**Hand-over note: pot carrier for a plant research greenhouse**

The buyer is an integrator fitting out one institute's greenhouse. They need a tape-guided cart that fetches potted plants from stands, takes them to an imaging studio and puts them back, all without staff. They lay the magnetic floor tape, place the stands and write the software on the site PC, which talks by wireless LAN. They also want to bolt their own brackets to the cart without drilling it.

**Load.** Two pots at a time, 10 kg each: foot 158 mm, body 163, rim 174, height 195. A drain bung stands 8 mm out near the foot and may face any way.

**Stands.** Two level arms, 190 mm apart, with their top at 965 mm, run from 350 to 950 mm from the tape. The near pot's centre is 400 mm from the tape, the other 376 mm behind it. Pots may hang 5 mm off centre. Below the arms a flat plate, 200 mm wide and 560 to 640 mm up, faces the aisle 450 mm from the tape. Stands are on either side, with 700 mm free from the tape on the side opposite each.

**Duty.**
- Six hours on a charge, at 25 m/min or more
- A transfer within 90 s
- The cart may stop 40 mm off its mark

**Size.** At most 1,200 mm long and 800 wide. Unladen mass at most 150 kg, as two people must push it clear when the battery is flat.

**Site.** Warm and damp, with floor joints up to 5 mm. Pots drip, and the water must stay off the electrics. People work in the same aisles, so it must stop short of them, and stop again if it touches them.

**Business.** Two a year, middle price. We build special machines in a small shop: no mould or die pays at this number, and one fitter assembles each cart.

# The design

**What the stand asks for**

The stand settles most of this machine. A 174 mm rim falls between arms 190 mm apart, so each pot needs something to hang by. I clamp a flat 6 mm aluminium ring under the rim. The ring is 176 mm across, less than the gap; its ears span 230 mm and, when centred, rest 20 mm on each arm. At 5 mm off 15 remain; ears of 208 mm would keep only 4.

A gripper would need two sets of jaws that open and close, and a lift as well. A table that rises under both pots needs only the lift. I take the table.

Each pot stands in a turned acetal cup, 33 mm below the table's top. The cup's floor is 4 mm wider than the pot's foot and opens in a cone to 190 mm, so the bung has room whichever way it faces. A pot finds its seat from 7 mm off toward its bung, and from 16 mm off the other ways.

The ring's ears are 169 mm above the pot's foot. With the table down they are at 889 mm, and with 100 mm of lift at 989, which is 24 mm over the arms. A hanging pot's foot is at 796 mm. The lowered table's guides reach 777, so the table withdraws with 19 mm to spare.

**Turning the handler, not the cart**

The cart cannot turn to face the stand: its half length is 559 mm and the arms begin at 350. A stage fixed across the body would be 850 mm long in an 800 mm limit, and would serve one side. So the stage lies along the cart for travel and turns 90 degrees either way.

From the body upward the axes are lift, rotation, sideways alignment and insertion. A lift on guide shafts directly under the table would need at least its own 100 mm stroke in closed height. That would put the ears at 989 mm when down, above the arms. In the body it costs no height.

Insertion is 600 mm, which puts the pots at up to 425 and 801 mm from the tape. The stand's places take 575 of it and the limit sensor trips at 598, so 23 mm is left for the cart's error across the tape. With the table 20 mm further back on its carriage, only 3 would be. A telescopic stage would have a shorter tail, but the plain one sweeps about 600 mm of the 700 that are free, so the telescope isn't worth its parts.

Two distance sensors in the nose, 162 mm apart, read gap and skew from the stand's plate. Moving the stage sideways takes one beam over an edge of the plate, which gives the error along the aisle. Alignment has 50 mm each way.

**The four handler axes**

At full reach the pots and about 10 kg of table and carriage load the lift with 30 × 9.81 × 0.613 = 180 N m. Four hardened shafts share it. At 30 mm diameter their bending costs about 0.1 mm at the far pot; at 20 mm it would be 0.5. I take 30, with 123 mm ball bushings.

- **Lift.** I estimate the laden lift at 580 N. On a 5 mm lead that is 580 × 0.005 / 2π = 0.46 N m before friction. The motor gives 1,100 N at 10 mm/s. A 1.5 N m brake sits on the screw's foot, so it holds even if the belt fails.
- **Rotation.** A 62:1 worm set holds by itself and gives 0.8 × 62 × 0.4 = 20 N m. A crossed-roller ring carries the column, which is hollow for the cables.
- **Alignment.** Ball screw, 5 mm lead, 250 N.
- **Insertion.** Ball screw, 10 mm lead, 300 N at 50 mm/s, with a brake. Pots and table, 30 kg, hang 448 mm ahead of the middle of the guide blocks, which are 106 mm apart: 294 × 0.448 / 0.106 / 2 = 621 N on each, and 74 N of weight besides. A size 15 rail carries that easily.

Rotation, alignment and insertion use the same design of bearing block, and the last two the same nut plate. That saves set-ups for two carts a year.

**Grip, joints and balance**

Four swivel casters carry the body. Driven wheels fixed to the frame would lose the floor at a joint, so each drive unit has two motor wheels that rock, float 10 mm and are pressed down by a spring: 23 mm compressed at 10.5 N/mm, 242 N. The unit steers by the difference in its wheel speeds and needs no steering motor.

At a 5 mm joint, a 130 mm caster needs 0.42 of its load as push. Laden at 140 kg, less 20 kg of drive units and 483 N of spring lift, the casters carry 694 N. With 60% of it in front, the push is 174 N. One unit gives 2 × 4.9 / 0.075 = 131 N; two give 261. So there are two, and both ends of the cart follow the tape.

Without feet the cart tips. After a straight run the casters stand 245 mm from the middle. The pots and table overturn with 30 × 9.81 × 0.368 = 108 N m. The body, less the drive units and the springs' lift, holds with only about 98, and with less if the casters have turned inward. Springs of 7 N/mm would leave it 137, but too little grip at a wet joint. So feet on both sides, 350 mm from the middle, must be down before the stage can extend, and draw in behind the 670 mm wide bumpers for travel. On them, 30 × 9.81 × 0.263 = 77 N m meets about 140.

**Frame, skins and water**

The frame is 40 mm slotted aluminium profile. A welded frame would be stiffer, but the integrator could not bolt to it without drilling. Most of the rest avoids tooling: plates are laser-cut and bored, covers folded, panels cut from ASA sheet, and cable combs, beam caps and worm case printed. Seats that must agree, such as those of the four lift shafts, are bored in one set-up.

Each cup drains by a hose that runs through the cross beam and lets the water fall 10 mm outside the body's side. The deck's cable openings and belt hatch lie under gasketed covers, and a wiper seals the column, in a collar that stands on a gasket. Round each post the deck leaves a gap of 1 mm: there the fitter stops the post's inner slots with foam cord and runs a bead of silicone.

The stage's cover is whole, as slots would let splashes that miss the table reach the insertion motor. Water off the cover's edge drips through the bed, so a folded shield stands over the alignment motor.

**People in the aisle**

With 0.05 s delay and 1.8 m/s² of braking, the cart needs 94 mm from 0.5 m/s and 8 mm from 0.1. No bumper of sensible depth gives 94. So an obstacle sensor slows the cart at 1 m and halts it at 0.3 m, and the bumper only has to cover the creep. It trips after 2 mm. Spacers of 30 mm set it 25 mm ahead of the table's front and 14 ahead of a caster that trails outward, which leaves 4 mm; without them the caster would reach 16 mm past it near the floor. Stop button and bumpers act through a two-channel safety controller on two contactors.

**Leads, assembly and service**

Handler leads cross the lift in standing loops of 48 mm radius, and those for the stages above twist inside the column. The table's leads roll in an energy chain beside the stage.

The fitter builds the lower frame and casters, pushes the drive units up from below, then fits controls, lift, deck, alignment stage, handrails, insertion stage, table, and last bumpers and panels. A hatch opens over the lift's belt. A held button frees the wheel brakes; with a flat battery, a lever on each motor does.

**Check against the brief**

- Two 10 kg pots, arms at 965 mm, pots at 400 and 776 mm: not met yet. The heights and the reach fit, with 598 − 575 = 23 mm of stroke left for the cart's error across the tape. I estimate 3 mm of sag at full reach. But without the feet the cart tips there, with 108 N m against 98.
- Pots 5 mm off centre: to be tested. The ears keep 230 / 2 − 190 / 2 − 5 = 15 mm on the arm. The seat takes 7 mm toward the bung, which leaves 2 mm for the handler's own error.
- Stop error 40 mm: met, about 45 before a limit sensor trips.
- Free side 700 mm: met, about 600.
- Transfer in 90 s: met on motion, 12 s turning, 24 inserting, 20 lifting and 4 aligning, 60 in all; the time for settling and for the feet is to be tested.
- 25 m/min: met, 30.
- Six hours: to be tested. The batteries hold 840 Wh and the logic takes 1.8 × 24 × 6 = 259; the wheel and handler motors, their brakes, the scanners and the feet add to that, and their share must be worked out before release.
- 5 mm joints: to be tested on a wet floor. The motors give the push, and it needs a friction of 174 / 679 = 0.26 under the drive wheels. Springs of 7 N/mm would need 214 / 518 = 0.41, which a wet floor may not offer. At 150 kg unladen the casters carry 988 N and it is 247 / 679 = 0.36.
- Length and width: met as drawn, 1,118 by 710 mm with every caster swung outward. Whether the scanners and the lowered feet stay within 1,200 by 800 is to be checked.
- 150 kg: I reckon with 120, but it may come nearer 140, and the feet and laser scanners add to that; to be weighed.
- Pushing when flat: the levers free the brakes, and the feet must lift by hand too; the push against the gearheads is to be tested.
- Brackets without drilling: met, slot 8 stays open on the outer faces of posts and side rails. Wireless LAN: met, the computer has it.
- Water: to be tested, and with it the heat of the insertion motor under its closed cover. In travel the cups drain beside the cart; with the stage turned, drips may land on the gasketed deck and hood. The cover reaches (206 − 57) / 2 = 74 mm past the insertion motor on each side, the shield (53 − 42) / 2 = 5 mm past the alignment motor. Lengthwise the shield reaches only 168 − 167 = 1 mm past that motor's rear and stops 108 − 107 = 1 mm short of its mounting plate, so drips may still get in there: the shield must reach further at both ends, or the motor be a sealed one. Rust in the damp air isn't answered yet either: the guide rails and ball screws are ordinary steel, and a corrosion-resistant grade or coating must be chosen before release.
- Stopping for people: not met yet in travel, where the first stop relies on an ordinary infrared sensor with no safety rating. The braking that I assume also needs a friction of 140 × 1.8 / 679 = 0.37 under the drive wheels, or 0.45 at 150 kg unladen, so a wet floor lengthens every stop. The handler is weaker. Lowered, it leaves a pinch gap of about 25 mm over the handrails, and 21 under its motor; its driver reverses on lost load there, but that is no rated safety function. Nothing guards the swinging tail. Safety-rated laser scanners must watch all four sides and cut off wheels and handler, with fields worked out for a wet floor and, during a transfer, for the stand.
- Middle price: not costed.

**Next**

1. Work out the feet, with their drives, hand lift and interlock with the stage, and the laser scanners, with their places, fields and wiring: the model that follows has neither, and each holds up its release.
2. Weigh, time and cost the cart with them.
3. Before release, also work out the energy for six hours, lengthen the alignment motor's shield or choose a sealed motor, and choose the rust protection of guide rails and ball screws.

design.py (build123d, millimetres) builds the pieces and their assembly, and ends with product, the parts list, where each made piece names the folder of its shop programs. Part 1 of 6:

FILE: design.py
"""Tape-guided greenhouse cart with a two-pot handler: lift, rotation, alignment and insertion."""

from functools import cache
from math import asin, copysign, cos, degrees, radians, sin, tan

from build123d import *


# ---- Frame of slotted profile 40 x 40, slot 8
BODY_W, BODY_L = 600, 950
PROFILE, PROFILE_R, PROFILE_WALL = 40, 3, 2
SLOT_W, SLOT_LIP, SLOT_ROOM, SLOT_DEPTH, SLOT_WEB, CORE_D = 8.2, 3, 20.4, 13.5, 1.6, 6.8
FRAME_Z, POST_H, CAP_T = 170, 405, 3
SILL_Z, RAIL_Z, HANDRAIL_Z = 190, 470, 556
KEY_HOLE = 7
POST_X, POST_Y = (BODY_W - PROFILE) / 2, (BODY_L - PROFILE) / 2
CROSS_L, SIDE_L = BODY_W - 2 * PROFILE, BODY_L - 2 * PROFILE
MEMBER_Y = (50, 380)  # cross members on each side of the middle
RELIEF_L, RELIEF_DEPTH = 220, 6  # under each member, for the tyre of a drive unit that is steered across, lifted and rocked
HANDRAIL_D, HANDRAIL_WALL, PLUG_LIP = 28, 2, 2
FLOOR_Z, DECK_Z = SILL_Z + PROFILE / 2, RAIL_Z + PROFILE / 2

# ---- Panels, deck, hood, console
PANEL_T, PANEL_GAP, PANEL_INSET, PANEL_SCREW, PANEL_BLOCK_H = 3, 1, 1, 12, 20
PANEL_H = RAIL_Z - SILL_Z - PROFILE
PANEL_Z = (RAIL_Z + SILL_Z) / 2
PANEL_SLOT, PANEL_BACKING = 8, {SIDE_L: (-145, 145), CROSS_L: (0,)}  # room for the plastic to grow, and blocks behind its long edges
SOUNDER_X, SOUNDER_W, SOUNDER_T, SOUNDER_HOLES, SOUNDER_BACK = 140, 110, 16, 90, 70
GROMMET_AT, GROMMET_HOLE = (215, 85), 10  # tower lead into the rear panel
DECK_T, DECK_INSET, DECK_SLOT_R = 2, 8, 8
DECK_TOP = DECK_Z + DECK_T
DECK_SCREWS = [(s * POST_X, y) for s in (-1, 1) for y in (-350, 0, 350)] + [(s * 200, e * POST_Y) for s in (-1, 1) for e in (-1, 1)]
COLLAR_W, COLLAR_Y, COLLAR_T, COLLAR_CAP_T, WIPER_D = 240, (-100, 68), 8, 2, 110  # y from the column's axis
COLLAR_FLOAT, WIDE_WASHER = 5, (25, 4.3, 1.5)  # the collar centres itself on the column before it is screwed down
HATCH_W, HATCH_Y, HATCH_WAY, GASKET_T, GASKET_SQUEEZE = 116, (-156, -22), (80, (-148, -31)), 2, 0.3  # over the lift's belt
HOOD_W, HOOD_H, HOOD_Y = 116, 76, (-17, 382)
CONSOLE_W, CONSOLE_H, CONSOLE_Y = 356, 92, (384, 436)
SHELL_T, SHELL_FOOT, SHELL_LIP = 1.5, 16, 1  # hood and console; their end walls stand out by the lip, for the weld
FOAM_T, FOAM_SQUEEZE, FOAM_W = 3, 1, 8  # the gasket under both
SHELL_Z = DECK_TOP + FOAM_T - FOAM_SQUEEZE
SWITCH_X = {"Stop button": -130, "Start button": -75, "Reset button": -30, "Key switch": 15, "Charging socket": 60, "Release button": 115}
SWITCH_Y, SWITCH_HOLE = sum(CONSOLE_Y) / 2, 22.3  # IEC 60947-5-1 panel hole
HOOD_SCREWS = [(s * (HOOD_W + SHELL_FOOT + 2) / 2, y) for s in (-1, 1) for y in (10, 180, 350)]
CONSOLE_SCREWS = [(s * (CONSOLE_W + SHELL_FOOT + 2) / 2, SWITCH_Y + e * 12) for s in (-1, 1) for e in (-1, 1)]
DECK_SLOTS = {"hood": (35, 100, 40), "console": (SWITCH_Y, 290, 24)}  # cable ways: y, length, width

# ---- Casters, bumpers, sensors, tower
CASTER_HOLES, CASTER_D, CASTER_W, CASTER_TRAIL, CORNER_T = (70, 40), 130, 32, 45, 6
CASTER_X, CASTER_Y = POST_X - CASTER_HOLES[0] / 2, POST_Y - CASTER_HOLES[1] / 2
CASTER_TOP = FRAME_Z - CORNER_T
CASTERS = {"front right": (1, -1, -68), "front left": (-1, -1, 68), "rear right": (1, 1, -130), "rear left": (-1, 1, 90)}  # corner, and the way it trails
BUMPER_W, BUMPER_H, BUMPER_D, BUMPER_R, BUMPER_MID, BUMPER_GAP, BUMPER_CAP_T = 670, 35, 48, 10, 106, 4, 3  # it stands 25 ahead of the table's front
BUMPER_WALL, BUMPER_TRIP, STRIP = 3, 2, (650, 14, 6)  # the nose gives so far before it presses the contact strip; from its creep the cart then stops in 8
STRIP_SEAT = BUMPER_D - BUMPER_WALL - BUMPER_TRIP - STRIP[2]  # from the rubber's back
BAR_H, BAR_T, BAR_SCREWS, BAR_SPACER = 30, 6, (-240, 0, 240), (25, 30)  # the spacers set the bumper ahead of a trailing caster
BUMPER_END = (BUMPER_W - BUMPER_MID) / 2 - BUMPER_GAP - BUMPER_CAP_T
SCANNER_W, SCANNER_D, SCANNER_H, SCANNER_Y, SCANNER_Z, SCANNER_SCREW = 84, 55, 42, 470, 139, 25
BRACKET_T, BRACKET_R = 3, 4
MARKER_W, MARKER_T, MARKER_Z, MARKER_SCREW = 50, 6, 38, 15  # command-tape detector
MARKER_X = PROFILE / 2 - POST_X + MARKER_T
TOWER_D, TOWER_BODY, TOWER_LENS, TOWER_SPIGOT, TOWER_SCREW = 40, 140, 35, 32, 13
TOWER_OUT, TOWER_SIDE = 13, 5  # from the post's rear face and from its middle; the bumper trips before the tower is reached
TOWER_Z = FRAME_Z + POST_H + CAP_T
TOWER_ANGLE, TOWER_ANGLE_T, TOWER_NUTS = (50, 30), 5, (-20, -42)

# ---- Base plates and what stands on them
BASE_W, BASE_Y, BASE_T, REAR_T, BASE_SCREW = 510, (4, 427), 10, 6, 220
BASE_TOP, REAR_TOP = FLOOR_Z + BASE_T, FLOOR_Z + REAR_T
BATTERY, BATTERY_X, BATTERY_Y, TIE_X, TIE_L, TRAY_T, STRAP_T = (130, 195, 165), 158, 230, 74, 186, 1.5, 6
CASES = {  # length, width, height
    "Vehicle controller": (170, 90, 55), "Computer": (92, 64, 28), "Wheel driver": (130, 64, 35), "Stepper driver": (80, 60, 28),
    "Contactor": (50, 46, 55), "Fuse box": (70, 40, 30), "Terminal block": (110, 36, 25), "Safety controller": (110, 45, 45)}
CASE_EAR = 6
FRONT_CASES = [("Wheel driver", 0, -390), ("Computer", 145, -65)]
REAR_CASES = [("Wheel driver", 0, 390), ("Vehicle controller", -110, 75), ("Contactor", -140, 404), ("Contactor", -140, 356), ("Fuse box", 140, 385), ("Terminal block", 0, 150),
              ("Safety controller", 0, 315)]
STEPPER_Y = {"lift": 90, "rotation": 165, "alignment": 240, "insertion": 315}
BOARD_L, BOARD_W, BOARD_T, BOARD_R, BOARD_AT, STANDOFF_H = 120, 80, 1.6, 3, (150, 62), 10
BOARD_HOLES = [(s * (BOARD_L / 2 - 5), e * (BOARD_W / 2 - 5)) for s in (-1, 1) for e in (-1, 1)]
SOCKETS = {"supply": (-42, 31), "bus": (-49, 2), "distance 1": (-49, -20), "distance 2": (-49, -9), "pot 1": (-10, -33), "pot 2": (4, -33), "computer": (32, -33),
           "sounder": (26, 33), "tower": (41, 33)}

# ---- Drive units: two driven wheels that rock and swivel together
UNIT_Y, WHEEL_D, WHEEL_W, WHEEL_X, TREAD = 230, 150, 40, 127, 15
AXLE_Z = WHEEL_D / 2
UNIT_W, UNIT_L, UNIT_Z, UNIT_TOP, UNIT_T, UNIT_LIP = 244, 230, 25, 118, 4, 24
GEARHEAD_HOLES = [(x, y) for x in (-26, 96) for y in (-28, 28)]
GEARHEAD_PILOT, GEARHEAD_T, MOTOR_OFFSET, MOTOR_D, MOTOR_L, AXLE_D, AXLE_L = 40, 44, 72, 72, 100, 20, 36
KEY_W, KEY_L, KEY_SEAT = 6, 28, 3.5  # DIN 6885 A
GUARD_W, GUARD_Y, GUARD_TOP, GUARD_SCREWS = 170, 185, 90, [(-20, -100), (20, -100)]  # one on each side of the axle, so that a tape sensor leads either way
TAPE_SENSOR, TAPE_Y, TAPE_SCREW = (160, 30, 25), -164, 65
FORK_W, FORK_T, FORK_GAP, FORK_FLOOR, FORK_TOP, ROCK_PIN = 70, 40, 48.4, 8, 90.5, 10
FORK_SCREWS = [(x, y) for x in (-12, 12) for y in (-29.5, 29.5)]
ROCK_PIN_L, ROCK_BUSH_D, ROCK_BUSH_L, ROCK_BUSH_Y = 24, 12, 10, 13
FLOAT, ROCK, STEER = 10, 5, 90
SEAT_Z, THRUST_T, SPRING_D, SPRING_WIRE, SPRING_COILS, SPRING_FREE = 97, 3, 44, 4.5, 5.5, 80
SEAT_RIM, SPRING_GUIDE = 58, 34
HOUSING_Z, HOUSING_D, HOUSING_RIM, HOUSING_FLANGE, HOUSING_PCD = 160, 50, 88, 12, 70
BUSH_D, BUSH_LIP, BUSH_PRESS, SWIVEL_D, SWIVEL_BORE = 36, 3, 0.06, 30, 16
SEAL_CORD, SEAL_GROOVE, SEAL_W, SEAL_Z, NIPPLE_Z = 2, 33.3, 2.65, 1.5, 196  # an O-ring in the lower bush keeps the grease in and the grit out
SPRING_L = HOUSING_Z - BUSH_LIP - SEAT_Z - THRUST_T
STOP_Z, STOP_H, STOP_D, STOP_PIN, STOP_R = BASE_TOP + HOUSING_FLANGE + BUSH_LIP + FLOAT, 12, 50, 12, 32
STOP_FLAT = STOP_D / 2 - 0.5  # from the axis: the stop screw's head bears all round on this flat of the collar
STOP_ANGLE = STEER + degrees(asin((10 + STOP_PIN) / 2 / STOP_R))
ENCODER_Z, ENCODER_D, ENCODER_BORE, ENCODER_HUB, ENCODER_H = STOP_Z + STOP_H, 48, 22, 28, 11  # reads the steering angle

# ---- Parts that the four handler drives share; s runs along the screw from its fixed shoulder
CENTRE_H = 20
BEARING_D, BEARING_BORE, BEARING_W = 26, 10, 8  # a 7000 pair at the fixed end, a 6000 at the far one
FAR_JOURNAL = BEARING_BORE + 0.01  # m5: the far bearing is pressed on its journal and floats in its block
BLOCK_W, BLOCK_H, BLOCK_T, BLOCK_HOLE, BLOCK_SCREW, RETAINER_HOLES, RETAINER_T = 60, 40, 20, 18, 23, 27, 3
BLOCK_SEAT, END_PLAY = 2 * BEARING_W - 0.2, 0.3  # the fixed pair stands proud, so that its retainer clamps it; the far bearing floats each way
BLOCK_WALL = BLOCK_T - BLOCK_SEAT
SPACER_L, THREAD_S, END_D, END_S, END_FLAT, COUPLING_S, COUPLING_D, COUPLING_L = 3, -27, 8, -40, 0.5, -54, 20, 26
MOTOR_S, MOTOR_PLATE_T, MOTOR_SHAFT = -62, 10, 21
NEMA17, NEMA23, NEMA24 = (42, 31, 22, 5, 60), (57, 47.14, 38.1, 8, 76), (60, 50, 36, 8, 85)  # size, hole square, pilot, shaft, length
MOTOR_FLANGE = {NEMA23[0]: 5, NEMA24[0]: 8}
EAR_W, EAR_SCREW, EAR_R = 92, 39.5, 3.5
STEP, LANE_FIT, LANE_R, SEAT_ROOM = 2, 0.05, 6.5, 2.5  # blocks and motor plates stand in milled lanes; a rail lies against a milled shoulder
SCREW_D, NUT_D, NUT_L, NUT_FLANGE, NUT_PCD = 12, 24, 27, 8, 32  # ball nut 12
NUT_PLATE_W, NUT_PLATE_T, NUT_PLATE_DOWN, NUT_PLATE_UP, NUT_SIDE_SCREW, NUT_TOP_SCREW = 76, 12, 16, 27.5, (30, 16), 20
BUFFER_D, SADDLE_BUFFER_D, BUFFER_T = 24, 36, 6
BRAKE_L, BRAKE_HUB, BRAKE_HUB_L = 22, 18, 8
RAIL_W, RAIL_PITCH, RAIL_SEAT, GUIDE_W, GUIDE_L, GUIDE_H, GUIDE_HOLES = 15, 60, 9.7, 34, 56.3, 28, 26  # size 15 profile rail and block
SENSOR_L, SENSOR_GAP, SENSOR_BAR_T, OVERRUN = 30, 1.5, 4, 2  # a limit sensor trips so far before its buffer

# ---- Lift and rotation, inside the body
AXIS_Y, LIFT, WORK_ANGLE, TURN = -UNIT_Y, 100, 90, 96  # the table serves a stand at the work angle; beyond it lie the limit sensor, then the stop
SHAFT_D, SHAFT_END, SHAFT_L, SHAFT_X, SHAFT_Y = 30, 20, 235, 145, 100
BUSHING_D, BUSHING_L, BUSHING_FLANGE, BUSHING_HOLES, LIFT_BUFFER = 45, 123, 10, 42.4, 6  # long centre-flange ball bushing 30
CARRIAGE_W, CARRIAGE_L, CARRIAGE_T, SPOT_FACE, BUSHING_SPOT, NUT_SPOT = 360, 266, 20, 1, 76, 50
FLANGE_Z = BASE_TOP + LIFT_BUFFER + (BUSHING_L + BUSHING_FLANGE) / 2
CARRIAGE_Z = FLANGE_Z - SPOT_FACE
CARRIAGE_TOP = CARRIAGE_Z + CARRIAGE_T
TOP_Z, TOP_T = BASE_TOP + SHAFT_L, 10
LIFT_SCREW_D, LIFT_NUT_D, LIFT_NUT_FLANGE, LIFT_NUT_PCD, LIFT_LEAD = 16, 28, 10, 38, 5
LIFT_NUT_FLOAT = 0.2  # each way; the nut finds the screw at the top of the stroke, and is tightened there
PAIR_PILOT, PAIR_CUP_W, PAIR_CUP_HOLE = 3, 40, 5  # the screw's bearings enter the top plate so far, and their cup follows them in wide screw holes
LIFT_SHOULDER = TOP_Z + PAIR_PILOT - 2 * BEARING_W
BELT_SPAN, BELT_W, PULLEY_D, PULLEY_H, PULLEY_Z = 70, 9, 30.7, 19, LIFT_SHOULDER - THREAD_S  # HTD 5M, 20 teeth, belt 240
DRIVE_KEY_W, DRIVE_KEY_L, DRIVE_KEY_SEAT, HUB_KEYWAY = 2, 12, 1.2, 1  # DIN 6885 A, in both pulleys and the brake
LIFT_BRAKE_D, LIFT_BRAKE_H, LIFT_BRAKE_FLANGE, LIFT_BRAKE_HOLES, LIFT_BRAKE_LEAD = 52, 40, (56, 5), 47, 15  # on the screw's foot, so that it holds without the belt
STUB_Z, STUB_L = BASE_TOP + LIFT_BRAKE_H + BRAKE_HUB_L + 2, 30
STUB_KEY_Z = STUB_Z - STUB_L / 2
RING_D, RING_BORE, RING_H, RING_SPLIT, RING_OUTER_PCD, RING_INNER_PCD = 120, 55, 15, 85, 105, 65  # crossed-roller ring RU85
RING_RECESS = 6
RING_Z = CARRIAGE_TOP - RING_RECESS
MODULE, TEETH, WORM_D, WORM_L, WORM_SPAN, FACE_W, WORM_WAY = 2, 62, 24, 36, 120, 16, 6  # the worm slides into mesh over its way, up to a shoulder
WHEEL_R = MODULE * TEETH / 2
WORM_X, WORM_FLOOR = WHEEL_R + WORM_D / 2, CARRIAGE_TOP - STEP
TEETH_Z, HUB_D, HUB_T, SPIGOT_H = WORM_FLOOR + CENTRE_H - FACE_W / 2, 104, 5, 5
COLUMN_D, COLUMN_BORE, COLUMN_PCD, COLUMN_Z, COLUMN_PORT = 100, 76, 88, TEETH_Z + FACE_W, 22
CASE_R, CASE_T, CASE_GAP, CASE_EAR_T, CASE_PORT = 70, 2.5, 0.4, 5, 8  # the grease case over wheel and worm, and its filling hole
CASE_SIDE, CASE_LOW, CASE_HIGH = WORM_X + 20, COLUMN_Z + 1.5 + CASE_T, WORM_FLOOR + CENTRE_H + 16 + CASE_T
LUG_R, LUG_HALF, LUG_T, PAD, PAD_R = (25, 42), 35, 10, (14, 12, 4), 35  # the stop: a lug under the inner ring meets a pad on each side of a tongue
LIFT_SENSORS, LIFT_BAR_X = (CARRIAGE_Z + OVERRUN, CARRIAGE_Z + 20, CARRIAGE_TOP + LIFT - OVERRUN), -CARRIAGE_W / 2 - 10
DOG_ANGLE = 98  # a limit dog trips its sensor 4.4 degrees sooner, and still covers it at the stop
DOGS, TURN_BAR_X = {348: -DOG_ANGLE, 364: 0, 380: DOG_ANGLE}, -CASE_R - 2  # height of each dog, and the angle at which it faces its sensor
DOG_L = 5  # a dog is the head of an M5 screw
DOG_TIP = -COLUMN_D / 2 - DOG_L - SENSOR_GAP
BRIDGE_X, BRIDGE_Y, BRIDGE_W, BRIDGE_T, BRIDGE_FOOT, BRIDGE_TOP = 114, -16, 24, 2, 20, 350  # holds the fixed end of the cable loops
COMB_LEADS, COMB_WEB, COMB_H, COMB_REACH, COMB_SCREW, COMB_X = (6, 6, 4, 3.5, 3, 3, 3, 3, 3), 2, 14, 28, 18, 80
COMB_W = sum(COMB_LEADS) + COMB_WEB * (len(COMB_LEADS) + 1)
COMB_LANES = [sum(COMB_LEADS[:k]) + COMB_WEB * (k + 1) + (d - COMB_W) / 2 for k, d in enumerate(COMB_LEADS)]
LOOP_R = 48  # eight diameters of a motor cable
COMB_Y = BRIDGE_Y - 2 * LOOP_R - AXIS_Y  # the combs on the carriage, from the axis

# ---- Alignment stage
ALIGN, ALIGN_LEAD = 50, 5  # stroke each way and lead
ALIGN_Z, ALIGN_T, ALIGN_L, ALIGN_W, ALIGN_RAIL_Y, ALIGN_GUIDE_X = 537, 12, 310, 190, 65, 70
ALIGN_TOP, ALIGN_SEAT, PORT_Z = ALIGN_Z + ALIGN_T, ALIGN_Z + ALIGN_T - STEP, ALIGN_Z - 14
RISER_L, RISER_W, RISER_H, RISER_SCREW = 210, 40, 20, 94
ALIGN_X = -45  # the screw's fixed shoulder
ALIGN_NUT = BLOCK_WALL + BUFFER_T + NUT_L - NUT_PLATE_T + ALIGN
ALIGN_SPAN = ALIGN_NUT + ALIGN + NUT_PLATE_T + NUT_FLANGE + BUFFER_T + BLOCK_WALL
ALIGN_BAR_SCREW = 45
SHIELD_X, SHIELD_L, SHIELD_H = ALIGN_X + MOTOR_S - NEMA17[4] / 2 - 1, NEMA17[4], 41.5  # over the alignment motor, under the bed
SHIELD_SIDE, SHIELD_FOOT, SHIELD_SCREW = 26, 44, 37
END_PLATE_W, END_PLATE_H, END_PLATE_T, END_PLATE_SCREW = 174, 36, 2, 44
SHIM_T = GUIDE_H + RISER_H - CENTRE_H - NUT_PLATE_UP  # the shim over the nut plate is picked to the measured gap

# ---- Insertion stage
INSERT, INSERT_LEAD = 600, 10  # stroke and lead
CHANNEL_W, CHANNEL_H, WALL_T, CHANNEL_Y = 236, 55, 5, (-512, 338)  # a milled bed between two walls
BED_W, BED_T, BED_FLOOR = CHANNEL_W - 2 * WALL_T, 10, 5
CHANNEL_Z = ALIGN_SEAT + GUIDE_H + RISER_H
LANE_Z, LONG_RAIL_Z, BED_TOP, CHANNEL_TOP = CHANNEL_Z + BED_FLOOR, CHANNEL_Z + BED_T - STEP, CHANNEL_Z + BED_T, CHANNEL_Z + CHANNEL_H
WALL_SCREWS, WALL_SCREW_H, WALL_STUD = [-460 + 95 * k for k in range(9)], 6, (-270, 617)
LONG_RAIL_X, LONG_RAIL_Y, GUIDE_Y = 66, (-480, 300), (152, 258)
LONG_RAIL_HOLES = [AXIS_Y + RAIL_PITCH * (k - 3.5) for k in range(13)]
INSERT_Y, SADDLE_Y, SADDLE_T = -372, (120, 290), 10
INSERT_NUT = SADDLE_Y[1] - INSERT_Y
INSERT_SPAN = INSERT_NUT + NUT_PLATE_T + NUT_FLANGE + BUFFER_T + BLOCK_WALL
SADDLE_Z = LONG_RAIL_Z + GUIDE_H
INSERT_SENSORS = (SADDLE_Y[0] - INSERT + OVERRUN, SADDLE_Y[1] - 20, SADDLE_Y[1] - OVERRUN)
END_POST_X, END_POST_L, END_POST_T, END_POST_Y, END_POST_SCREW = 74, 64, 10, (-487, 331), 25
COVER_W, COVER_T, COVER_LIP, COVER_SCREW, TONGUE_W, TONGUE_H = 206, 2, 9, 80, 82, 58  # no finger enters the 10 mm beside it
RANGER, RANGER_X, RANGER_SCREW, RANGER_Z = (52, 22, 48), 81, 17, (LANE_Z + CHANNEL_TOP) / 2
SLOT_L, SLOT_B, SLOT_PITCH = 62, 16, 40
CABLE_TRAY_W, CABLE_TRAY_H, CABLE_TRAY_T, CABLE_TRAY_L, CABLE_TRAY_Y, CABLE_TRAY_Z = 30, (32, 16), 2, 430, -155, 618  # the energy chain's trough
CABLE_TRAY_DRAIN, CABLE_TRAY_DRAINS = 6, (-350, -110, -30)  # clear of the alignment stage
CABLE_TRAY_SCREWS = [CABLE_TRAY_Y + s * (CABLE_TRAY_L / 2 - 50) for s in (-1, 1)]
CHAIN_END, CHAIN_WAY, CHAIN_SCREW = (16, 28, 14), (10, 8), 7  # an end bracket of the chain, and the room in it
CHAIN_EYE = CHAIN_END[2] - 2 - CHAIN_WAY[1] / 2
CHAIN_X, CHAIN_Y = -(CHANNEL_W + CABLE_TRAY_W) / 2, (4, 4 + INSERT / 2)  # its fixed end, its moving end

# ---- Carriage, slotted tray and table
SPINE_X, SPINE_W, SPINE_H, WING_W, WING_H, SPINE_Y, WING_SCREWS = 108, 25, 30, 8, 15, (-185, 335), (130, 180, 230, 280)
SPINE_Z = SADDLE_Z + SADDLE_T + WING_H
SADDLE_TIP = -SPINE_X - WING_W / 2 - SENSOR_GAP  # the tips of the sensors beside the saddle
SHELF_W, SHELF_T, SHELF_LIP, SHELF_SCREWS, SHELF_STUDS = 406, 2, 14, (170, 310), [(80, 155), (80, 195)]
SHELF_TOP = SPINE_Z + SPINE_H + SHELF_T
EDGE, EDGE_T, EDGE_Y, EDGE_SCREWS = 40, 2, -90, (-60, 120, 300)
EDGE_PLATE, EDGE_PLATE_AT = (66, 28, 1), (185, 674)
BEAM_L, BEAM_W, BEAM_H, BEAM_WALL, BEAM_SCREW, BEAM_CAP_T, BEAM_CAP_HOLE = 524, 70, 30, 2, 15, 3, 14
BEAM_LOOP = [(275, 32), (310, 32), (322, 22), (322, 10), (308, 0)]  # the leads loop into the beam's right end: x, and how far under its middle
BEAM_PORT, BEAM_PORT_X = 12, 50  # the pot sensors' leads rise into the table here
BEAM_Y, BEAM_Z, CROSSING_Y = SPINE_Y[0] - BEAM_W / 2, SHELF_TOP - BEAM_H / 2, -150
BEARER_W, BEARER_H, BEARER_Y, BEARER_BOLTS, BEARER_SCREWS = 15, 25, (-465, 45), (-170, -90, 30), (-450, -300)
TABLE_W, TABLE_L, TABLE_H, TABLE_Y, TABLE_FLOOR_T, TABLE_T = 254, 578, 37, -243, 4, 1
CUP_Z = SHELF_TOP + BEARER_H + TABLE_FLOOR_T
POT_PITCH = 376
SEAT_H, SEAT_D, SEAT_FLOOR, SEAT_PCD = 35, 196, 3, 186
SEAT_MOUTH, SEAT_FLARE = 190, (6, 23)  # a cone between these heights centres the pot's foot, and leaves room for its bung all round
SPOUT_Z, SPOUT_THREAD, SPOUT_HEX, SPOUT_BARB, SPOUT_BORE = 7.5, 8, (11, 4), (7.6, 14), 5  # a seat drains toward the table's middle
HOSE_D, HOSE_BORE, HOSE_R, HOSE_PORT, HOSE_PORT_X = 10, 7, 25, 14, -2.5  # a hose takes the water down into the cross beam
HOSE_TIP = -BODY_W / 2 - 10  # and lets it fall beside the cart
POT_Z, TABLE_TOP = CUP_Z + SEAT_FLOOR, CUP_Z + SEAT_H + TABLE_T
POT_Y = (TABLE_Y - POT_PITCH / 2, TABLE_Y + POT_PITCH / 2)
SKIRT_SCREW, SKIRT_Z, TABLE_BLOCK_T, TABLE_BLOCK_SCREW = 52, 18, 12, 70
WEDGE, WEDGE_W, WEDGE_R, WEDGE_ANGLE, WEDGE_SCREW, WEDGE_EYE = 24, 28, 92, 35, (15, 9), 8  # the guides stand clear of the pot's bung
WEDGE_PORT = 44  # a pot sensor's lead comes up through the cover so far behind the guide's face
POT_H, POT_RIM, POT_RIM_H, POT_D, POT_FOOT = 195, 174, 20, 163, 158  # 1/5000-are Wagner pot
BUNG_D, BUNG_HOLE, BUNG_PROUD, BUNG_Z = 22, 18, 8, 25
HANGER_T, HANGER_D, HANGER_EARS = 6, 176, (230, 70)

# ---- The ways of the leads on the stages and the table, and their ties
TIE_HOLE, TIE_W, TIE_T, WIDE_TIE, PAIR_TIE, NARROW_TIE = 5.5, 3.6, 1, 24, 11, 9
THIN_LEAD, MOTOR_LEAD, LEAD_PITCH = 4, 6, 4  # the room that a tie leaves for them
COLUMN_TIE_Y, COLUMN_TIE = 54, 20
ALIGN_MOTOR_TIE, ALIGN_SENSOR_TIES = (-100, -44), [(x, 85) for x in (-62, -24, 62)]  # under the alignment base, from the axis
LOOP_Y, LOOP_TIE_X, LOOP_X, LOOP_ARM_W = (AXIS_Y - 122, AXIS_Y + 162), 22, 50, 16  # the alignment loops are tied to an arm of the base below, and to the bed above
FRONT_LANES = {"limit": 9, "distance 1": 4.5, "motor": -1.5, "distance 2": -7.5}  # from the middle of the front loop
TRUNK_X, TRUNK_TIES, BRAKE_TIES = -10, (-20, 70), (155, 220, 285)  # the rear leads run back under the bed's middle
BRANCH_Y, BRANCH_TIES = WALL_SCREWS[6], (-38, -95)  # and cross to the left wall under a web
NOSE_TIE, NOSE_LEAD_X, NOSE_EDGE_TIE_Y, NOSE_WINDOW = (34, -412), 42, -476, 40
WALL_TIES, WALL_LEAD_Z, CABLE_TRAY_TIE = (-445, -412, 160, 245), 614.5, 48
SHELF_TIE_X, SHELF_TIES, BEAM_TIES, FLOOR_TIE_X, FLOOR_LEAD_X = -159, range(-130, 300, 80), (190, 245), 82, 119

# ---- Fasteners; screws in tapped metal go in with medium thread-locker
CLEAR = {3: 3.4, 4: 4.5, 5: 5.5, 6: 6.6, 8: 9}
CAP_HEAD = {3: (5.5, 3), 4: (7, 4), 5: (8.5, 5), 6: (10, 6), 8: (13, 8)}
BUTTON_HEAD = {3: (5.7, 1.65), 4: (7.6, 2.2), 5: (9.5, 2.75), 6: (10.5, 3.3), 8: (14, 4.4)}
NUT_SIZE = {4: (7, 3.2), 5: (8, 4.7), 6: (10, 5.2), 8: (13, 6.8)}
NYLOC_H = {4: 5, 5: 6.2, 6: 7, 8: 9.2}
CLINCH_HOLE, WASHER_D, WASHER_T, HEAVY_WASHER = 5.4, 30, 5, (12, 4.3, 1.6)
PRESS, SLIP = 0.03, 0.03  # how far a reamer is under a dowel that is pressed in, and over one that slides

X, Y, Z = Vector(1, 0, 0), Vector(0, 1, 0), Vector(0, 0, 1)
ON_END = (Align.CENTER, Align.CENTER, Align.MIN)
CUT = Mode.SUBTRACT


# ---- Sketches and features that many pieces share

def square(x, y=None):
    """Four points, x by y apart, about the origin."""
    return [(s * x / 2, e * (y or x) / 2) for s in (-1, 1) for e in (-1, 1)]


def circle(d, count, start=0):
    return [(d / 2 * cos(radians(start + k * 360 / count)), d / 2 * sin(radians(start + k * 360 / count))) for k in range(count)]


def moved(points, x, y):
    return [(u + x, v + y) for u, v in points]


def level(points, z):
    return [(x, y, z) for x, y in points]


def block(x, y, z, mode=Mode.ADD):
    """A box between two limits on each axis."""
    with Locations(tuple(sum(span) / 2 for span in (x, y, z))):
        Box(*(abs(b - a) for a, b in (x, y, z)), mode=mode)


def rod(d, length, at=(0, 0, 0), way=Z, mode=Mode.ADD):
    with Locations(Plane(at, z_dir=way)):
        Cylinder(d / 2, length, align=ON_END, mode=mode)


def holes(d, depth, points, way=-Z, sunk=False):
    """Holes that enter at the points; d is the size of the screw if they are countersunk (ISO 10642)."""
    with Locations(*[Plane(p, z_dir=way) for p in points]):
        Cylinder((CLEAR[d] if sunk else d) / 2, depth, align=ON_END, mode=CUT)
        if sunk:
            Cone(1.12 * d, d / 2, 0.62 * d, align=ON_END, mode=CUT)


def seats(d, depth, points, way=-Z, lead=0.5):
    """Reamed or bored holes with a lead-in."""
    with Locations(*[Plane(p, z_dir=way) for p in points]):
        Cylinder(d / 2, depth, align=ON_END, mode=CUT)
        Cone(d / 2 + lead, d / 2, lead, align=ON_END, mode=CUT)


def cut_circles(d, points):
    with Locations(*points):
        Circle(d / 2, mode=CUT)


def window(x, y, r, mode=CUT):
    with Locations((sum(x) / 2, sum(y) / 2)):
        RectangleRounded(abs(x[1] - x[0]), abs(y[1] - y[0]), r, mode=mode)


def pockets(top, cuts):
    """Milled lanes and seats with round corners: (x limits, y limits, depth)."""
    for x, y, depth in cuts:
        with BuildSketch(Plane.XY.offset(top)) as sketch:
            window(x, y, LANE_R, Mode.ADD)
        extrude(sketch.sketch, -depth, mode=CUT)


def lane(width, middle=0):
    """The limits of a lane that locates a piece so wide."""
    return middle - (width + LANE_FIT) / 2, middle + (width + LANE_FIT) / 2


def rail_seats(middle):
    """The limits of the seats of two rails; each lies against its inner shoulder."""
    return [sorted((s * (middle - RAIL_W / 2), s * (middle + RAIL_W / 2 + SEAT_ROOM))) for s in (-1, 1)]


def past(limits):
    """Limits for a cut that runs out at both ends."""
    return limits[0] - 2 * LANE_R, limits[1] + 2 * LANE_R


def hexagon(flats, z0, z1, mode=Mode.ADD):
    with BuildSketch(Plane.XY.offset(z0)) as sketch:
        RegularPolygon(flats / 2, 6, major_radius=False)
    extrude(sketch.sketch, z1 - z0, mode=mode)


def turned(outside, inside=()):
    """The half section of a turned piece, from (diameter, z) lists that run upward."""
    inside = inside or [(0, outside[0][1]), (0, outside[-1][1])]
    with BuildSketch(Plane.XZ) as section:
        Polygon(*[(d / 2, z) for d, z in [*outside, *inside[::-1]]], align=None)
    return section.sketch


def bore(d, z0, z1, lead=0.5):
    """A plain bore with a lead-in at both mouths."""
    return [(d + 2 * lead, z0), (d, z0 + lead), (d, z1 - lead), (d + 2 * lead, z1)]


def bent(line, t, r, plane):
    """The section of a sheet of thickness t whose middle follows the line, square bends of inside radius r."""
    points = [Vector(p) for p in line]
    left = [Z.cross((b - a).normalized()) for a, b in zip(points, points[1:])]
    mitres = [left[0], *(a + b for a, b in zip(left, left[1:])), left[-1]]
    with BuildSketch(plane) as section:
        outline = [p - m * (t / 2) for p, m in zip(points, mitres)] + [p + m * (t / 2) for p, m in zip(points, mitres)][::-1]
        Polygon(*outline, align=None)
        for p, m, a, b in zip(points[1:-1], mitres[1:], left, left[1:]):
            inward = m * (t / 2 * a.cross(b).Z)
            for corner, radius in ((p + inward, r), (p - inward, r + t)):
                fillet(section.vertices().sort_by_distance(corner)[0], radius)
    return section.sketch


@cache
def profile_section():
    half = PROFILE / 2
    lip, floor, room = half - SLOT_LIP, half - SLOT_DEPTH, SLOT_ROOM / 2
    side = [(half, SLOT_W / 2), (lip, SLOT_W / 2), (lip, room), (room + SLOT_WEB, room), (floor, floor - SLOT_WEB)]
    void = half - room - 2 * PROFILE_WALL
    with BuildSketch() as section:
        RectangleRounded(PROFILE, PROFILE, PROFILE_R)
        Circle(CORE_D / 2, mode=CUT)
        with PolarLocations(0, 4):
            Polygon(*side, *[(x, -y) for x, y in side[::-1]], align=None, mode=CUT)
        with Locations(*square(PROFILE - 2 * PROFILE_WALL - void)):
            RectangleRounded(void, void, 1, mode=CUT)
    return section.sketch


def bumper_outline(inset=0):
    """Its back lies on x = 0."""
    with BuildSketch() as outline:
        with Locations((BUMPER_D / 2, 0)):
            Rectangle(BUMPER_D - 2 * inset, BUMPER_H - 2 * inset)
        fillet(outline.vertices().group_by(Axis.X)[-1], BUMPER_R - inset)
    return outline.sketch


@cache
def bumper_section():
    """The chamber in the nose holds the contact strip; the one behind the web folds while the cart stops."""
    with BuildSketch() as section:
        add(bumper_outline())
        add(bumper_outline(BUMPER_WALL), mode=CUT)
        with Locations((STRIP_SEAT - BUMPER_WALL / 2, 0)):
            Rectangle(BUMPER_WALL, BUMPER_H - BUMPER_WALL)
    return section.sketch


def angle_section(wide, high, t):
    with BuildSketch(Plane.XZ) as section:
        Polygon((0, 0), (wide, 0), (wide, t), (t, t), (t, high), (0, high), align=None)
    return section.sketch


def rail_section(play=0.0):
    w, top = RAIL_W / 2 + play, RAIL_W + play
    side = [(w, 0), (w, 6), (w - 2, 8), (w - 2, 10), (w, 12), (w, top)]
    with BuildSketch(Plane.YZ) as section:
        Polygon(*side, *[(-y, z) for y, z in side[::-1]], align=None)
    return section.sketch


def case_screws(name, x=0, y=0):
    return [(x + s * (CASES[name][0] / 2 + CASE_EAR), y) for s in (-1, 1)]


SHAFTS = square(2 * SHAFT_X, 2 * SHAFT_Y)
BUSHING_SCREWS = [p for x, y in SHAFTS for p in moved(square(BUSHING_HOLES), x, y)]
LIFT_NUT_SCREWS = moved(circle(LIFT_NUT_PCD, 4, 45), 0, SHAFT_Y)
LIFT_MOTOR_SCREWS = moved(square(NEMA24[1]), 0, SHAFT_Y + BELT_SPAN)
LIFT_BRAKE_SCREWS, PAIR_CUP_SCREWS = (moved(square(spacing), 0, SHAFT_Y) for spacing in (LIFT_BRAKE_HOLES, RETAINER_HOLES))
BASE_SEATS = moved([*SHAFTS, (0, SHAFT_Y)], 0, AXIS_Y)  # four shafts and the brake's pilot
COLUMN_DOWELS = circle(COLUMN_PCD, 2, 30)
COLUMN_SCREWS = [(x, y, ALIGN_SEAT if abs(y) < BLOCK_W / 2 else ALIGN_TOP) for x, y in circle(COLUMN_PCD, 6)]
TIES = [(s * BATTERY_X + e * TIE_X, BATTERY_Y) for s in (-1, 1) for e in (-1, 1)]
COLLAR_SCREWS = [(s * (COLLAR_W / 2 - 20), y - copysign(20, y)) for s in (-1, 1) for y in COLLAR_Y]
HATCH_SCREWS = [(s * (HATCH_W + HATCH_WAY[0]) / 4, y) for s in (-1, 1) for y in (HATCH_Y[0] + 14, sum(HATCH_Y) / 2, HATCH_Y[1] - 14)]
BRIDGE_SCREWS = [(s * (BRIDGE_X + BRIDGE_FOOT - 7), BRIDGE_Y) for s in (-1, 1)]
COMB_SCREWS = [(s * COMB_X + e * COMB_SCREW, 0) for s in (-1, 1) for e in (-1, 1)]
RING_SCREWS = circle(RING_INNER_PCD, 8, 22.5)
LUG_SCREWS = RING_SCREWS[5:7]
CASE_SCREWS = [*circle(2 * CASE_R + 14, 3)[1:], (CASE_SIDE + 7, 22)]
STEPPER_SCREWS = [p for y in STEPPER_Y.values() for p in case_screws("Stepper driver", 0, y)]
ALIGN_RAIL_HOLES = [RAIL_PITCH * k for k in range(-2, 3)]
RISER_HOLES = [p for s in (-1, 1) for p in moved(square(GUIDE_HOLES), s * ALIGN_GUIDE_X, 0)]
RISER_SCREWS = moved(square(2 * RISER_SCREW, 2 * ALIGN_RAIL_Y), 0, AXIS_Y)
SADDLE_HOLES = [p for s in (-1, 1) for y in GUIDE_Y for p in moved(square(GUIDE_HOLES), s * LONG_RAIL_X, y)]
END_POST_SCREWS = [(s * END_POST_X + e * END_POST_SCREW, y) for s in (-1, 1) for e in (-1, 1) for y in END_POST_Y]
COVER_SCREWS = [(s * COVER_SCREW, y) for s in (-1, 1) for y in END_POST_Y]
SEAT_SCREWS = [p for y in POT_Y for p in moved(circle(SEAT_PCD, 4, 45), 0, y)]
TABLE_BLOCK_SCREWS = moved(square(2 * TABLE_BLOCK_SCREW, TABLE_L - 2 * TABLE_T - TABLE_BLOCK_T), 0, TABLE_Y)
WEDGES = [Pos(0, y, TABLE_TOP) * Rot(0, 0, WEDGE_ANGLE + a) * Pos(WEDGE_R, 0, 0) for y in POT_Y for a in (0, 180)]
WEDGE_SCREWS = [tuple((at * Pos(WEDGE_SCREW[0], s * WEDGE_SCREW[1], 0)).position)[:2] for at in WEDGES for s in (-1, 1)]
WEDGE_PORTS = [tuple((at * Pos(WEDGE_PORT, 0, 0)).position)[:2] for at in WEDGES[::2]]
NUT_TOP_SCREWS = [(ALIGN_X + ALIGN_NUT + NUT_PLATE_T / 2, AXIS_Y + s * NUT_TOP_SCREW) for s in (-1, 1)]
CHAIN_SCREWS = [[(CHAIN_X, y + s * CHAIN_SCREW) for s in (-1, 1)] for y in CHAIN_Y]
EDGE_X = (SHELF_W + 2 * EDGE_T - EDGE) / 2
BED_TIES = [  # x, y, span, the way across the leads, the bed's thickness there, the room for the leads
    *[(LOOP_TIE_X, y, WIDE_TIE, Y, BED_FLOOR, room) for y, room in zip(LOOP_Y, (MOTOR_LEAD, THIN_LEAD))],
    *[(TRUNK_X, y, WIDE_TIE, X, BED_FLOOR, THIN_LEAD) for y in TRUNK_TIES], (BRANCH_TIES[0], BRANCH_Y, WIDE_TIE, Y, BED_FLOOR, THIN_LEAD),
    *[(TRUNK_X + 2 * LEAD_PITCH, y, NARROW_TIE, X, BED_FLOOR, THIN_LEAD) for y in BRAKE_TIES],
    *[(x, LOOP_Y[0] + FRONT_LANES["limit"], NARROW_TIE, Y, t, THIN_LEAD) for x, t in zip(BRANCH_TIES, (BED_FLOOR, BED_T))],
    (-NOSE_TIE[0], NOSE_TIE[1], PAIR_TIE, X, BED_FLOOR, MOTOR_LEAD), (*NOSE_TIE, NARROW_TIE, X, BED_FLOOR, THIN_LEAD)]
ALIGN_TIES = [  # x, y, span, the way across the leads, the room for them
    *[(LOOP_TIE_X, y - AXIS_Y, WIDE_TIE, Y, room) for y, room in zip(LOOP_Y, (MOTOR_LEAD, THIN_LEAD))],
    (*ALIGN_MOTOR_TIE, NARROW_TIE, Y, MOTOR_LEAD), *[(x, y, NARROW_TIE, X, THIN_LEAD) for x, y in ALIGN_SENSOR_TIES]]
NOSE_EDGE_TIES = [(s * (NOSE_WINDOW + NARROW_TIE / 2), NOSE_EDGE_TIE_Y) for s in (-1, 1)]  # through one hole and round the window's edge
SHELF_TIE_PLACES = [*[(SHELF_TIE_X, y, NARROW_TIE, X) for y in SHELF_TIES], (0, CROSSING_Y, NARROW_TIE, Y)]


def both(x, ys):
    """Points on the left and the right of the middle."""
    return [(s * x, y) for s in (-1, 1) for y in ys]


def tie_holes(x, y, span, across=X):
    """The two holes that a cable tie passes through; drawn tight, it bears on their inner sides."""
    half = (span + (TIE_HOLE ** 2 - TIE_W ** 2) ** 0.5) / 2
    return [(x + s * across.X * half, y + s * across.Y * half) for s in (-1, 1)]


def plate_top(y):
    return BASE_TOP if y < 0 else REAR_TOP


def bar_screws(x):
    """The foot screws of a sensor bar whose face stands at x."""
    return [(x - 22, y) for y in (-9, 9)]


def fixed_journal(end_s):
    return [(END_D, end_s), (END_D, THREAD_S), (BEARING_BORE, THREAD_S), (BEARING_BORE, 0)]


def far_journal(span):
    s = span + END_PLAY
    return [(FAR_JOURNAL, s), (FAR_JOURNAL, s + BEARING_W - 0.5), (BEARING_BORE - 1, s + BEARING_W)]


def drive_screws(span, ear):
    """The screws that hold a drive down: (across, along) from its fixed shoulder."""
    inset = BLOCK_T / 2 - BLOCK_WALL
    return both(BLOCK_SCREW, (-inset, span + inset)), both(ear, [MOTOR_S + MOTOR_PLATE_T / 2])


# ---- Frame

@cache
def make_post():
    with BuildPart() as post:
        extrude(profile_section(), POST_H)
        for way in (X, Y):  # a key reaches each rail's screw through the post
            holes(KEY_HOLE, PROFILE, [Z * (z - FRAME_Z) - way * (PROFILE / 2) for z in (SILL_Z, RAIL_Z, HANDRAIL_Z)], way)
        holes(8, 14, [(0, 0, 0)], Z)
    return post.part


def slotted_rail(length, key_holes=()):
    with BuildPart() as rail:
        extrude(profile_section(), length / 2, both=True)
        for end in (Z, -Z):
            holes(8, 22, [end * (length / 2)], -end)
        if key_holes:
            holes(KEY_HOLE, PROFILE, [(PROFILE / 2, 0, z) for z in key_holes], -X)
    return rail.part


@cache
def make_sill():
    return slotted_rail(SIDE_L, [s * y for s in (-1, 1) for y in MEMBER_Y])


@cache
def make_side_rail():
    return slotted_rail(SIDE_L)


@cache
def make_cross_rail():
    return slotted_rail(CROSS_L)


@cache
def make_cross_member():
    with BuildPart() as member:
        add(slotted_rail(CROSS_L))
        with BuildSketch(Plane.XZ.offset(PROFILE / 2)):
            Rectangle(PROFILE, RELIEF_L)
        extrude(amount=-RELIEF_DEPTH, mode=CUT)
    return member.part


def handrail(span):
    with BuildPart() as tube:
        with BuildSketch():
            Circle(HANDRAIL_D / 2)
            Circle(HANDRAIL_D / 2 - HANDRAIL_WALL, mode=CUT)
        extrude(amount=span / 2 - PLUG_LIP, both=True)
    return tube.part


@cache
def make_side_handrail():
    return handrail(SIDE_L)


@cache
def make_end_handrail():
    return handrail(CROSS_L)


PLUG_D = HANDRAIL_D - 2 * HANDRAIL_WALL - 0.2
HANDRAIL_PLUG = [(HANDRAIL_D - 0.6, 0), (HANDRAIL_D, 0.3), (HANDRAIL_D, PLUG_LIP), (PLUG_D, PLUG_LIP), (PLUG_D, 21), (PLUG_D - 2, 22)]


@cache
def make_handrail_plug():
    with BuildPart() as plug:
        revolve(turned(HANDRAIL_PLUG), Axis.Z)
        holes(8, HANDRAIL_PLUG[-1][1], [(0, 0, 0)], Z)
    return plug.part


@cache
def make_corner_plate():
    with BuildPart() as plate:
        with BuildSketch():
            RectangleRounded(CASTER_HOLES[0] + PROFILE, CASTER_HOLES[1] + PROFILE, PROFILE_R)
            cut_circles(CLEAR[8], square(*CASTER_HOLES))
        extrude(amount=CORNER_T)
    return plate.part


def panel_screws(span):
    return square(span - 2 * PANEL_SCREW, PANEL_H - PANEL_BLOCK_H)


def panel(span, openings=()):
    with BuildPart() as sheet:
        with BuildSketch():
            RectangleRounded(span - 2 * PANEL_GAP, PANEL_H - 2 * PANEL_GAP, 2)
            with Locations(*panel_screws(span)):
                SlotOverall(PANEL_SLOT, CLEAR[5], mode=CUT)
            for d, points in openings:
                cut_circles(d, points)
        extrude(amount=PANEL_T)
    return sheet.part


@cache
def make_side_panel():
    return panel(SIDE_L)


@cache
def make_front_panel():
    return panel(CROSS_L, [(SOUNDER_BACK + 2, [(SOUNDER_X, 0)]), (CLEAR[4], moved(square(SOUNDER_HOLES), SOUNDER_X, 0))])


@cache
def make_rear_panel():
    return panel(CROSS_L, [(GROMMET_HOLE, [(-GROMMET_AT[0], GROMMET_AT[1])])])


DECK_CLINCHES = HOOD_SCREWS + CONSOLE_SCREWS + STEPPER_SCREWS + HATCH_SCREWS + moved(COLLAR_SCREWS, 0, AXIS_Y)


@cache
def make_deck():
    with BuildPart() as deck:
        with BuildSketch():
            Rectangle(BODY_W - 2 * DECK_INSET, BODY_L - 2 * DECK_INSET)
            with Locations(*square(2 * POST_X, 2 * POST_Y)):
                RectangleRounded(PROFILE + 2, PROFILE + 2, 2, mode=CUT)
            cut_circles(COLUMN_D + 2 * COLLAR_FLOAT + 2, [(0, AXIS_Y)])
            cut_circles(CLEAR[5], DECK_SCREWS)
            cut_circles(CLINCH_HOLE, DECK_CLINCHES)
            window((-HATCH_WAY[0] / 2, HATCH_WAY[0] / 2), HATCH_WAY[1], 4)
            for y, length, width in DECK_SLOTS.values():
                window((-length / 2, length / 2), (y - width / 2, y + width / 2), DECK_SLOT_R)
        extrude(amount=DECK_T)
    return deck.part


def collar(hole, t):
    with BuildPart() as plate:
        with BuildSketch():
            window((-COLLAR_W / 2, COLLAR_W / 2), COLLAR_Y, 6, Mode.ADD)
            Circle(hole / 2, mode=CUT)
            cut_circles(CLEAR[4] + 2 * COLLAR_FLOAT, COLLAR_SCREWS)
        extrude(amount=t)
    return plate.part


@cache
def make_deck_collar():
    return collar(WIPER_D, COLLAR_T)


@cache
def make_collar_cap():
    """One under the collar and one over it keep the wiper in."""
    return collar(WIPER_D - 4, COLLAR_CAP_T)


@cache
def make_collar_gasket():
    return collar(WIPER_D - 4, GASKET_T)


def hatch(t, way=None):
    with BuildPart() as plate:
        with BuildSketch():
            window((-HATCH_W / 2, HATCH_W / 2), HATCH_Y, 6, Mode.ADD)
            cut_circles(CLEAR[4], HATCH_SCREWS)
            if way:
                window((-way[0] / 2, way[0] / 2), way[1], 4)
        extrude(amount=t)
    return plate.part


@cache
def make_hatch():
    return hatch(DECK_T)


@cache
def make_hatch_gasket():
    return hatch(GASKET_T, HATCH_WAY)


def shell(width, height, span, feet, switches=()):
    """A hat section along y; an end wall is TIG-welded all round each of its ends."""
    t, side = SHELL_T, (width - SHELL_T) / 2
    half = [(width / 2 + SHELL_FOOT, t / 2), (side, t / 2), (side, height - t / 2)]
    with BuildPart() as hat:
        extrude(bent([*half, *[(-x, z) for x, z in half[::-1]]], t, t, Plane.XZ.offset(t - span[1])), span[1] - span[0] - 2 * t)
        holes(CLEAR[4], t, level(feet, t))
        if switches:
            holes(SWITCH_HOLE, t, level(switches, height))
    return hat.part


def end_wall(width, height):
    """Its lower edge, on y = 0, presses on the gasket."""
    with BuildPart() as wall:
        with BuildSketch() as outline:
            Rectangle(width + 2 * SHELL_LIP, height + SHELL_LIP, align=(Align.CENTER, Align.MIN))
            fillet(outline.vertices().group_by(Axis.Y)[-1], 2 * SHELL_T + SHELL_LIP)
        extrude(amount=SHELL_T)
    return wall.part


@cache
def make_hood():
    return shell(HOOD_W, HOOD_H, HOOD_Y, HOOD_SCREWS)


@cache
def make_hood_wall():
    return end_wall(HOOD_W, HOOD_H)

@cache
def make_console():
    return shell(CONSOLE_W, CONSOLE_H, CONSOLE_Y, CONSOLE_SCREWS, [(x, SWITCH_Y) for x in SWITCH_X.values()])


@cache
def make_console_wall():
    return end_wall(CONSOLE_W, CONSOLE_H)


@cache
def make_deck_gasket():
    """Runs unbroken under the feet and end walls of hood and console."""
    out, inward = (FOAM_W - 2) / 2, (FOAM_W + 2) / 2
    with BuildPart() as gasket:
        with BuildSketch():
            for width, (front, rear) in ((HOOD_W, HOOD_Y), (CONSOLE_W, CONSOLE_Y)):
                window((-width / 2 - SHELL_FOOT - 2, width / 2 + SHELL_FOOT + 2), (front - out, rear + out), 2, Mode.ADD)
            for width, (front, rear) in ((HOOD_W, HOOD_Y), (CONSOLE_W, CONSOLE_Y)):
                window((inward - 1 - width / 2, width / 2 - inward + 1), (front + inward, rear - inward), 3)
            cut_circles(CLEAR[4], HOOD_SCREWS + CONSOLE_SCREWS)
        extrude(amount=FOAM_T)
    return gasket.part


@cache
def make_bumper_bar():
    with BuildPart() as bar:
        Box(BUMPER_W, BAR_H, BAR_T, align=ON_END)
        holes(5, BAR_T, [(x, 0, BAR_T) for x in BAR_SCREWS], sunk=True)
    return bar.part


@cache
def make_bumper_spacer():
    return tube(BAR_SPACER[0], CLEAR[5], BAR_SPACER[1])


def bumper(length):
    with BuildPart() as rubber:
        extrude(bumper_section(), length / 2, both=True)
    return rubber.part


@cache
def make_bumper_end():
    return bumper(BUMPER_END)


@cache
def make_bumper_middle():
    return bumper(BUMPER_MID)


@cache
def make_bumper_cap():
    with BuildPart() as cap:
        extrude(bumper_outline(), BUMPER_CAP_T)
    return cap.part


@cache
def make_scanner_bracket():
    """Hangs under an end rail, whose slot lies on y = 0."""
    t, side, drop, ahead = BRACKET_T, (SCANNER_W + BRACKET_T) / 2, FRAME_Z - SCANNER_Z, POST_Y - SCANNER_Y
    with BuildPart() as bracket:
        extrude(bent([(-side, -drop - 12), (-side, -t / 2), (side, -t / 2), (side, -drop - 12)], t, BRACKET_R, Plane.XZ.offset(-ahead)), SCANNER_D / 2, both=True)
        holes(CLEAR[5], t, level(both(SCANNER_SCREW, [0]), 0))
        holes(CLEAR[4], 2 * side + t, [(side + t / 2, ahead + s * 15, -drop) for s in (-1, 1)], -X)
    return bracket.part


@cache
def make_marker_bracket():
    """Hangs from the left sill's inner slot, on y = 0; its slots set the height over the tape."""
    drop = SILL_Z - MARKER_Z
    with BuildPart() as bracket:
        with BuildSketch():
            window((-MARKER_W / 2, MARKER_W / 2), (-drop - 13, 14), 5, Mode.ADD)
            with Locations(*both(MARKER_SCREW, [0])):
                SlotOverall(16, MARKER_T, rotation=90, mode=CUT)
            cut_circles(CLEAR[4], both(MARKER_SCREW, [-drop]))
        extrude(amount=MARKER_T)
    return bracket.part


@cache
def make_tower_bracket():
    """An angle with its corner on the y axis: the post's leg rises along z, the tower stands under the other."""
    t = TOWER_ANGLE_T
    with BuildPart() as bracket:
        extrude(angle_section(*TOWER_ANGLE[::-1], t), PROFILE / 2 + TOWER_SIDE, both=True)
        holes(CLEAR[5], t, [(0, -TOWER_SIDE, -z) for z in TOWER_NUTS], X)
        holes(CLEAR[4], t, [(TOWER_OUT, s * TOWER_SCREW, t) for s in (-1, 1)])
        holes(9, t, [(TOWER_OUT, 0, t)])
    return bracket.part


# ---- Base plates and battery mounts

def base_outline(end, cases):
    with BuildSketch() as outline:
        window((-BASE_W / 2, BASE_W / 2), [end * y for y in BASE_Y], 3, Mode.ADD)
        cut_circles(CLEAR[8], both(BASE_SCREW, [end * y for y in MEMBER_Y]))
        cut_circles(HOUSING_D + 0.4, [(0, end * UNIT_Y)])
        cut_circles(6, moved(circle(HOUSING_PCD, 4, 45), 0, end * UNIT_Y))
        cut_circles(4, [p for case in cases for p in case_screws(*case)])
    return outline.sketch


@cache
def make_handler_base():
    with BuildPart() as plate:
        extrude(base_outline(-1, FRONT_CASES), BASE_T)
        seats(SHAFT_END, BASE_T, level(BASE_SEATS, BASE_T))
        holes(4, BASE_T, level(moved(LIFT_BRAKE_SCREWS, 0, AXIS_Y), BASE_T))
        holes(5, BASE_T, level(moved(bar_screws(LIFT_BAR_X), 0, AXIS_Y) + BRIDGE_SCREWS, BASE_T))
    return plate.part


@cache
def make_battery_base():
    with BuildPart() as plate:
        with BuildSketch():
            add(base_outline(1, REAR_CASES))
            cut_circles(6, TIES)
            cut_circles(3, moved(BOARD_HOLES, *BOARD_AT))
            with Locations(*both(BATTERY_X, [BATTERY_Y])):  # the trays close these windows
                RectangleRounded(BATTERY[0] - 26, BATTERY[1] - 35, 12, mode=CUT)
        extrude(amount=REAR_T)
    return plate.part


@cache
def make_housing_shim():
    """Brings the rear swivel housing to the height of the front one."""
    with BuildPart() as shim:
        with BuildSketch():
            Circle(HOUSING_RIM / 2)
            Circle(HOUSING_D / 2 + 0.2, mode=CUT)
            cut_circles(CLEAR[6], circle(HOUSING_PCD, 4, 45))
        extrude(amount=BASE_T - REAR_T)
    return shim.part


@cache
def make_battery_tray():
    t = TRAY_T
    lips = lambda size, plane: bent([(s * (size / 2 + 1.5 * t), z) for s, z in ((-1, 25), (-1, t / 2), (1, t / 2), (1, 25))], t, t, plane)
    with BuildPart() as tray:
        extrude(lips(BATTERY[1], Plane.YZ), BATTERY[0] / 2 - t, both=True)
        for y in (-55, 55):
            extrude(lips(BATTERY[0], Plane.XZ.offset(y)), 30, both=True)
        Box(2 * TIE_X + 20, 40, t, align=ON_END)
        holes(CLEAR[6], t, level(both(TIE_X, [0]), t))
    return tray.part


@cache
def make_battery_strap():
    with BuildPart() as strap:
        Box(2 * TIE_X + 20, 25, STRAP_T, align=ON_END)
        holes(CLEAR[6], STRAP_T, level(both(TIE_X, [0]), STRAP_T))
    return strap.part


# ---- Drive unit; its origin is on the floor under the swivel

@cache
def make_drive_frame():
    """A U that carries the gearheads; lips at front and rear stiffen its floor."""
    t, side, end, floor = UNIT_T, (UNIT_W - UNIT_T) / 2, UNIT_L / 2 + 2 * UNIT_T, UNIT_Z + UNIT_T / 2
    with BuildPart() as frame:
        extrude(bent([(-side, UNIT_TOP), (-side, floor), (side, floor), (side, UNIT_TOP)], t, t, Plane.XZ), UNIT_L / 2, both=True)
        fillet(frame.edges().filter_by(Axis.X).group_by(Axis.Z)[-1], 10)
        extrude(bent([(-end, UNIT_Z + UNIT_LIP), (-end, floor), (end, floor), (end, UNIT_Z + UNIT_LIP)], t, t, Plane.YZ), UNIT_W / 2 - 3 * t, both=True)
        for s in (-1, 1):
            holes(GEARHEAD_PILOT + 0.4, t, [(s * UNIT_W / 2, 0, AXLE_Z)], -X * s)
            holes(CLEAR[6], t, [(s * UNIT_W / 2, s * y, AXLE_Z + z) for y, z in GEARHEAD_HOLES], -X * s)
        holes(CLEAR[6], t, level(FORK_SCREWS, UNIT_Z), Z)
        holes(CLEAR[5], t, [(x, s * y, UNIT_Z) for x, y in GUARD_SCREWS for s in (-1, 1)], Z)
    return frame.part


@cache
def make_sensor_guard():
    t = BRACKET_T
    with BuildPart() as guard:
        extrude(bent([(GUARD_SCREWS[0][1] + 15, UNIT_Z - t / 2), (t / 2 - GUARD_Y, UNIT_Z - t / 2), (t / 2 - GUARD_Y, GUARD_TOP)], t, BRACKET_R, Plane.YZ), GUARD_W / 2, both=True)
        fillet(guard.edges().filter_by(Axis.Y).group_by(Axis.Z)[-1], 6)
        holes(CLEAR[5], t, level(GUARD_SCREWS, UNIT_Z))
        holes(CLEAR[4], t, level(both(TAPE_SCREW, [TAPE_Y]), UNIT_Z))
    return guard.part
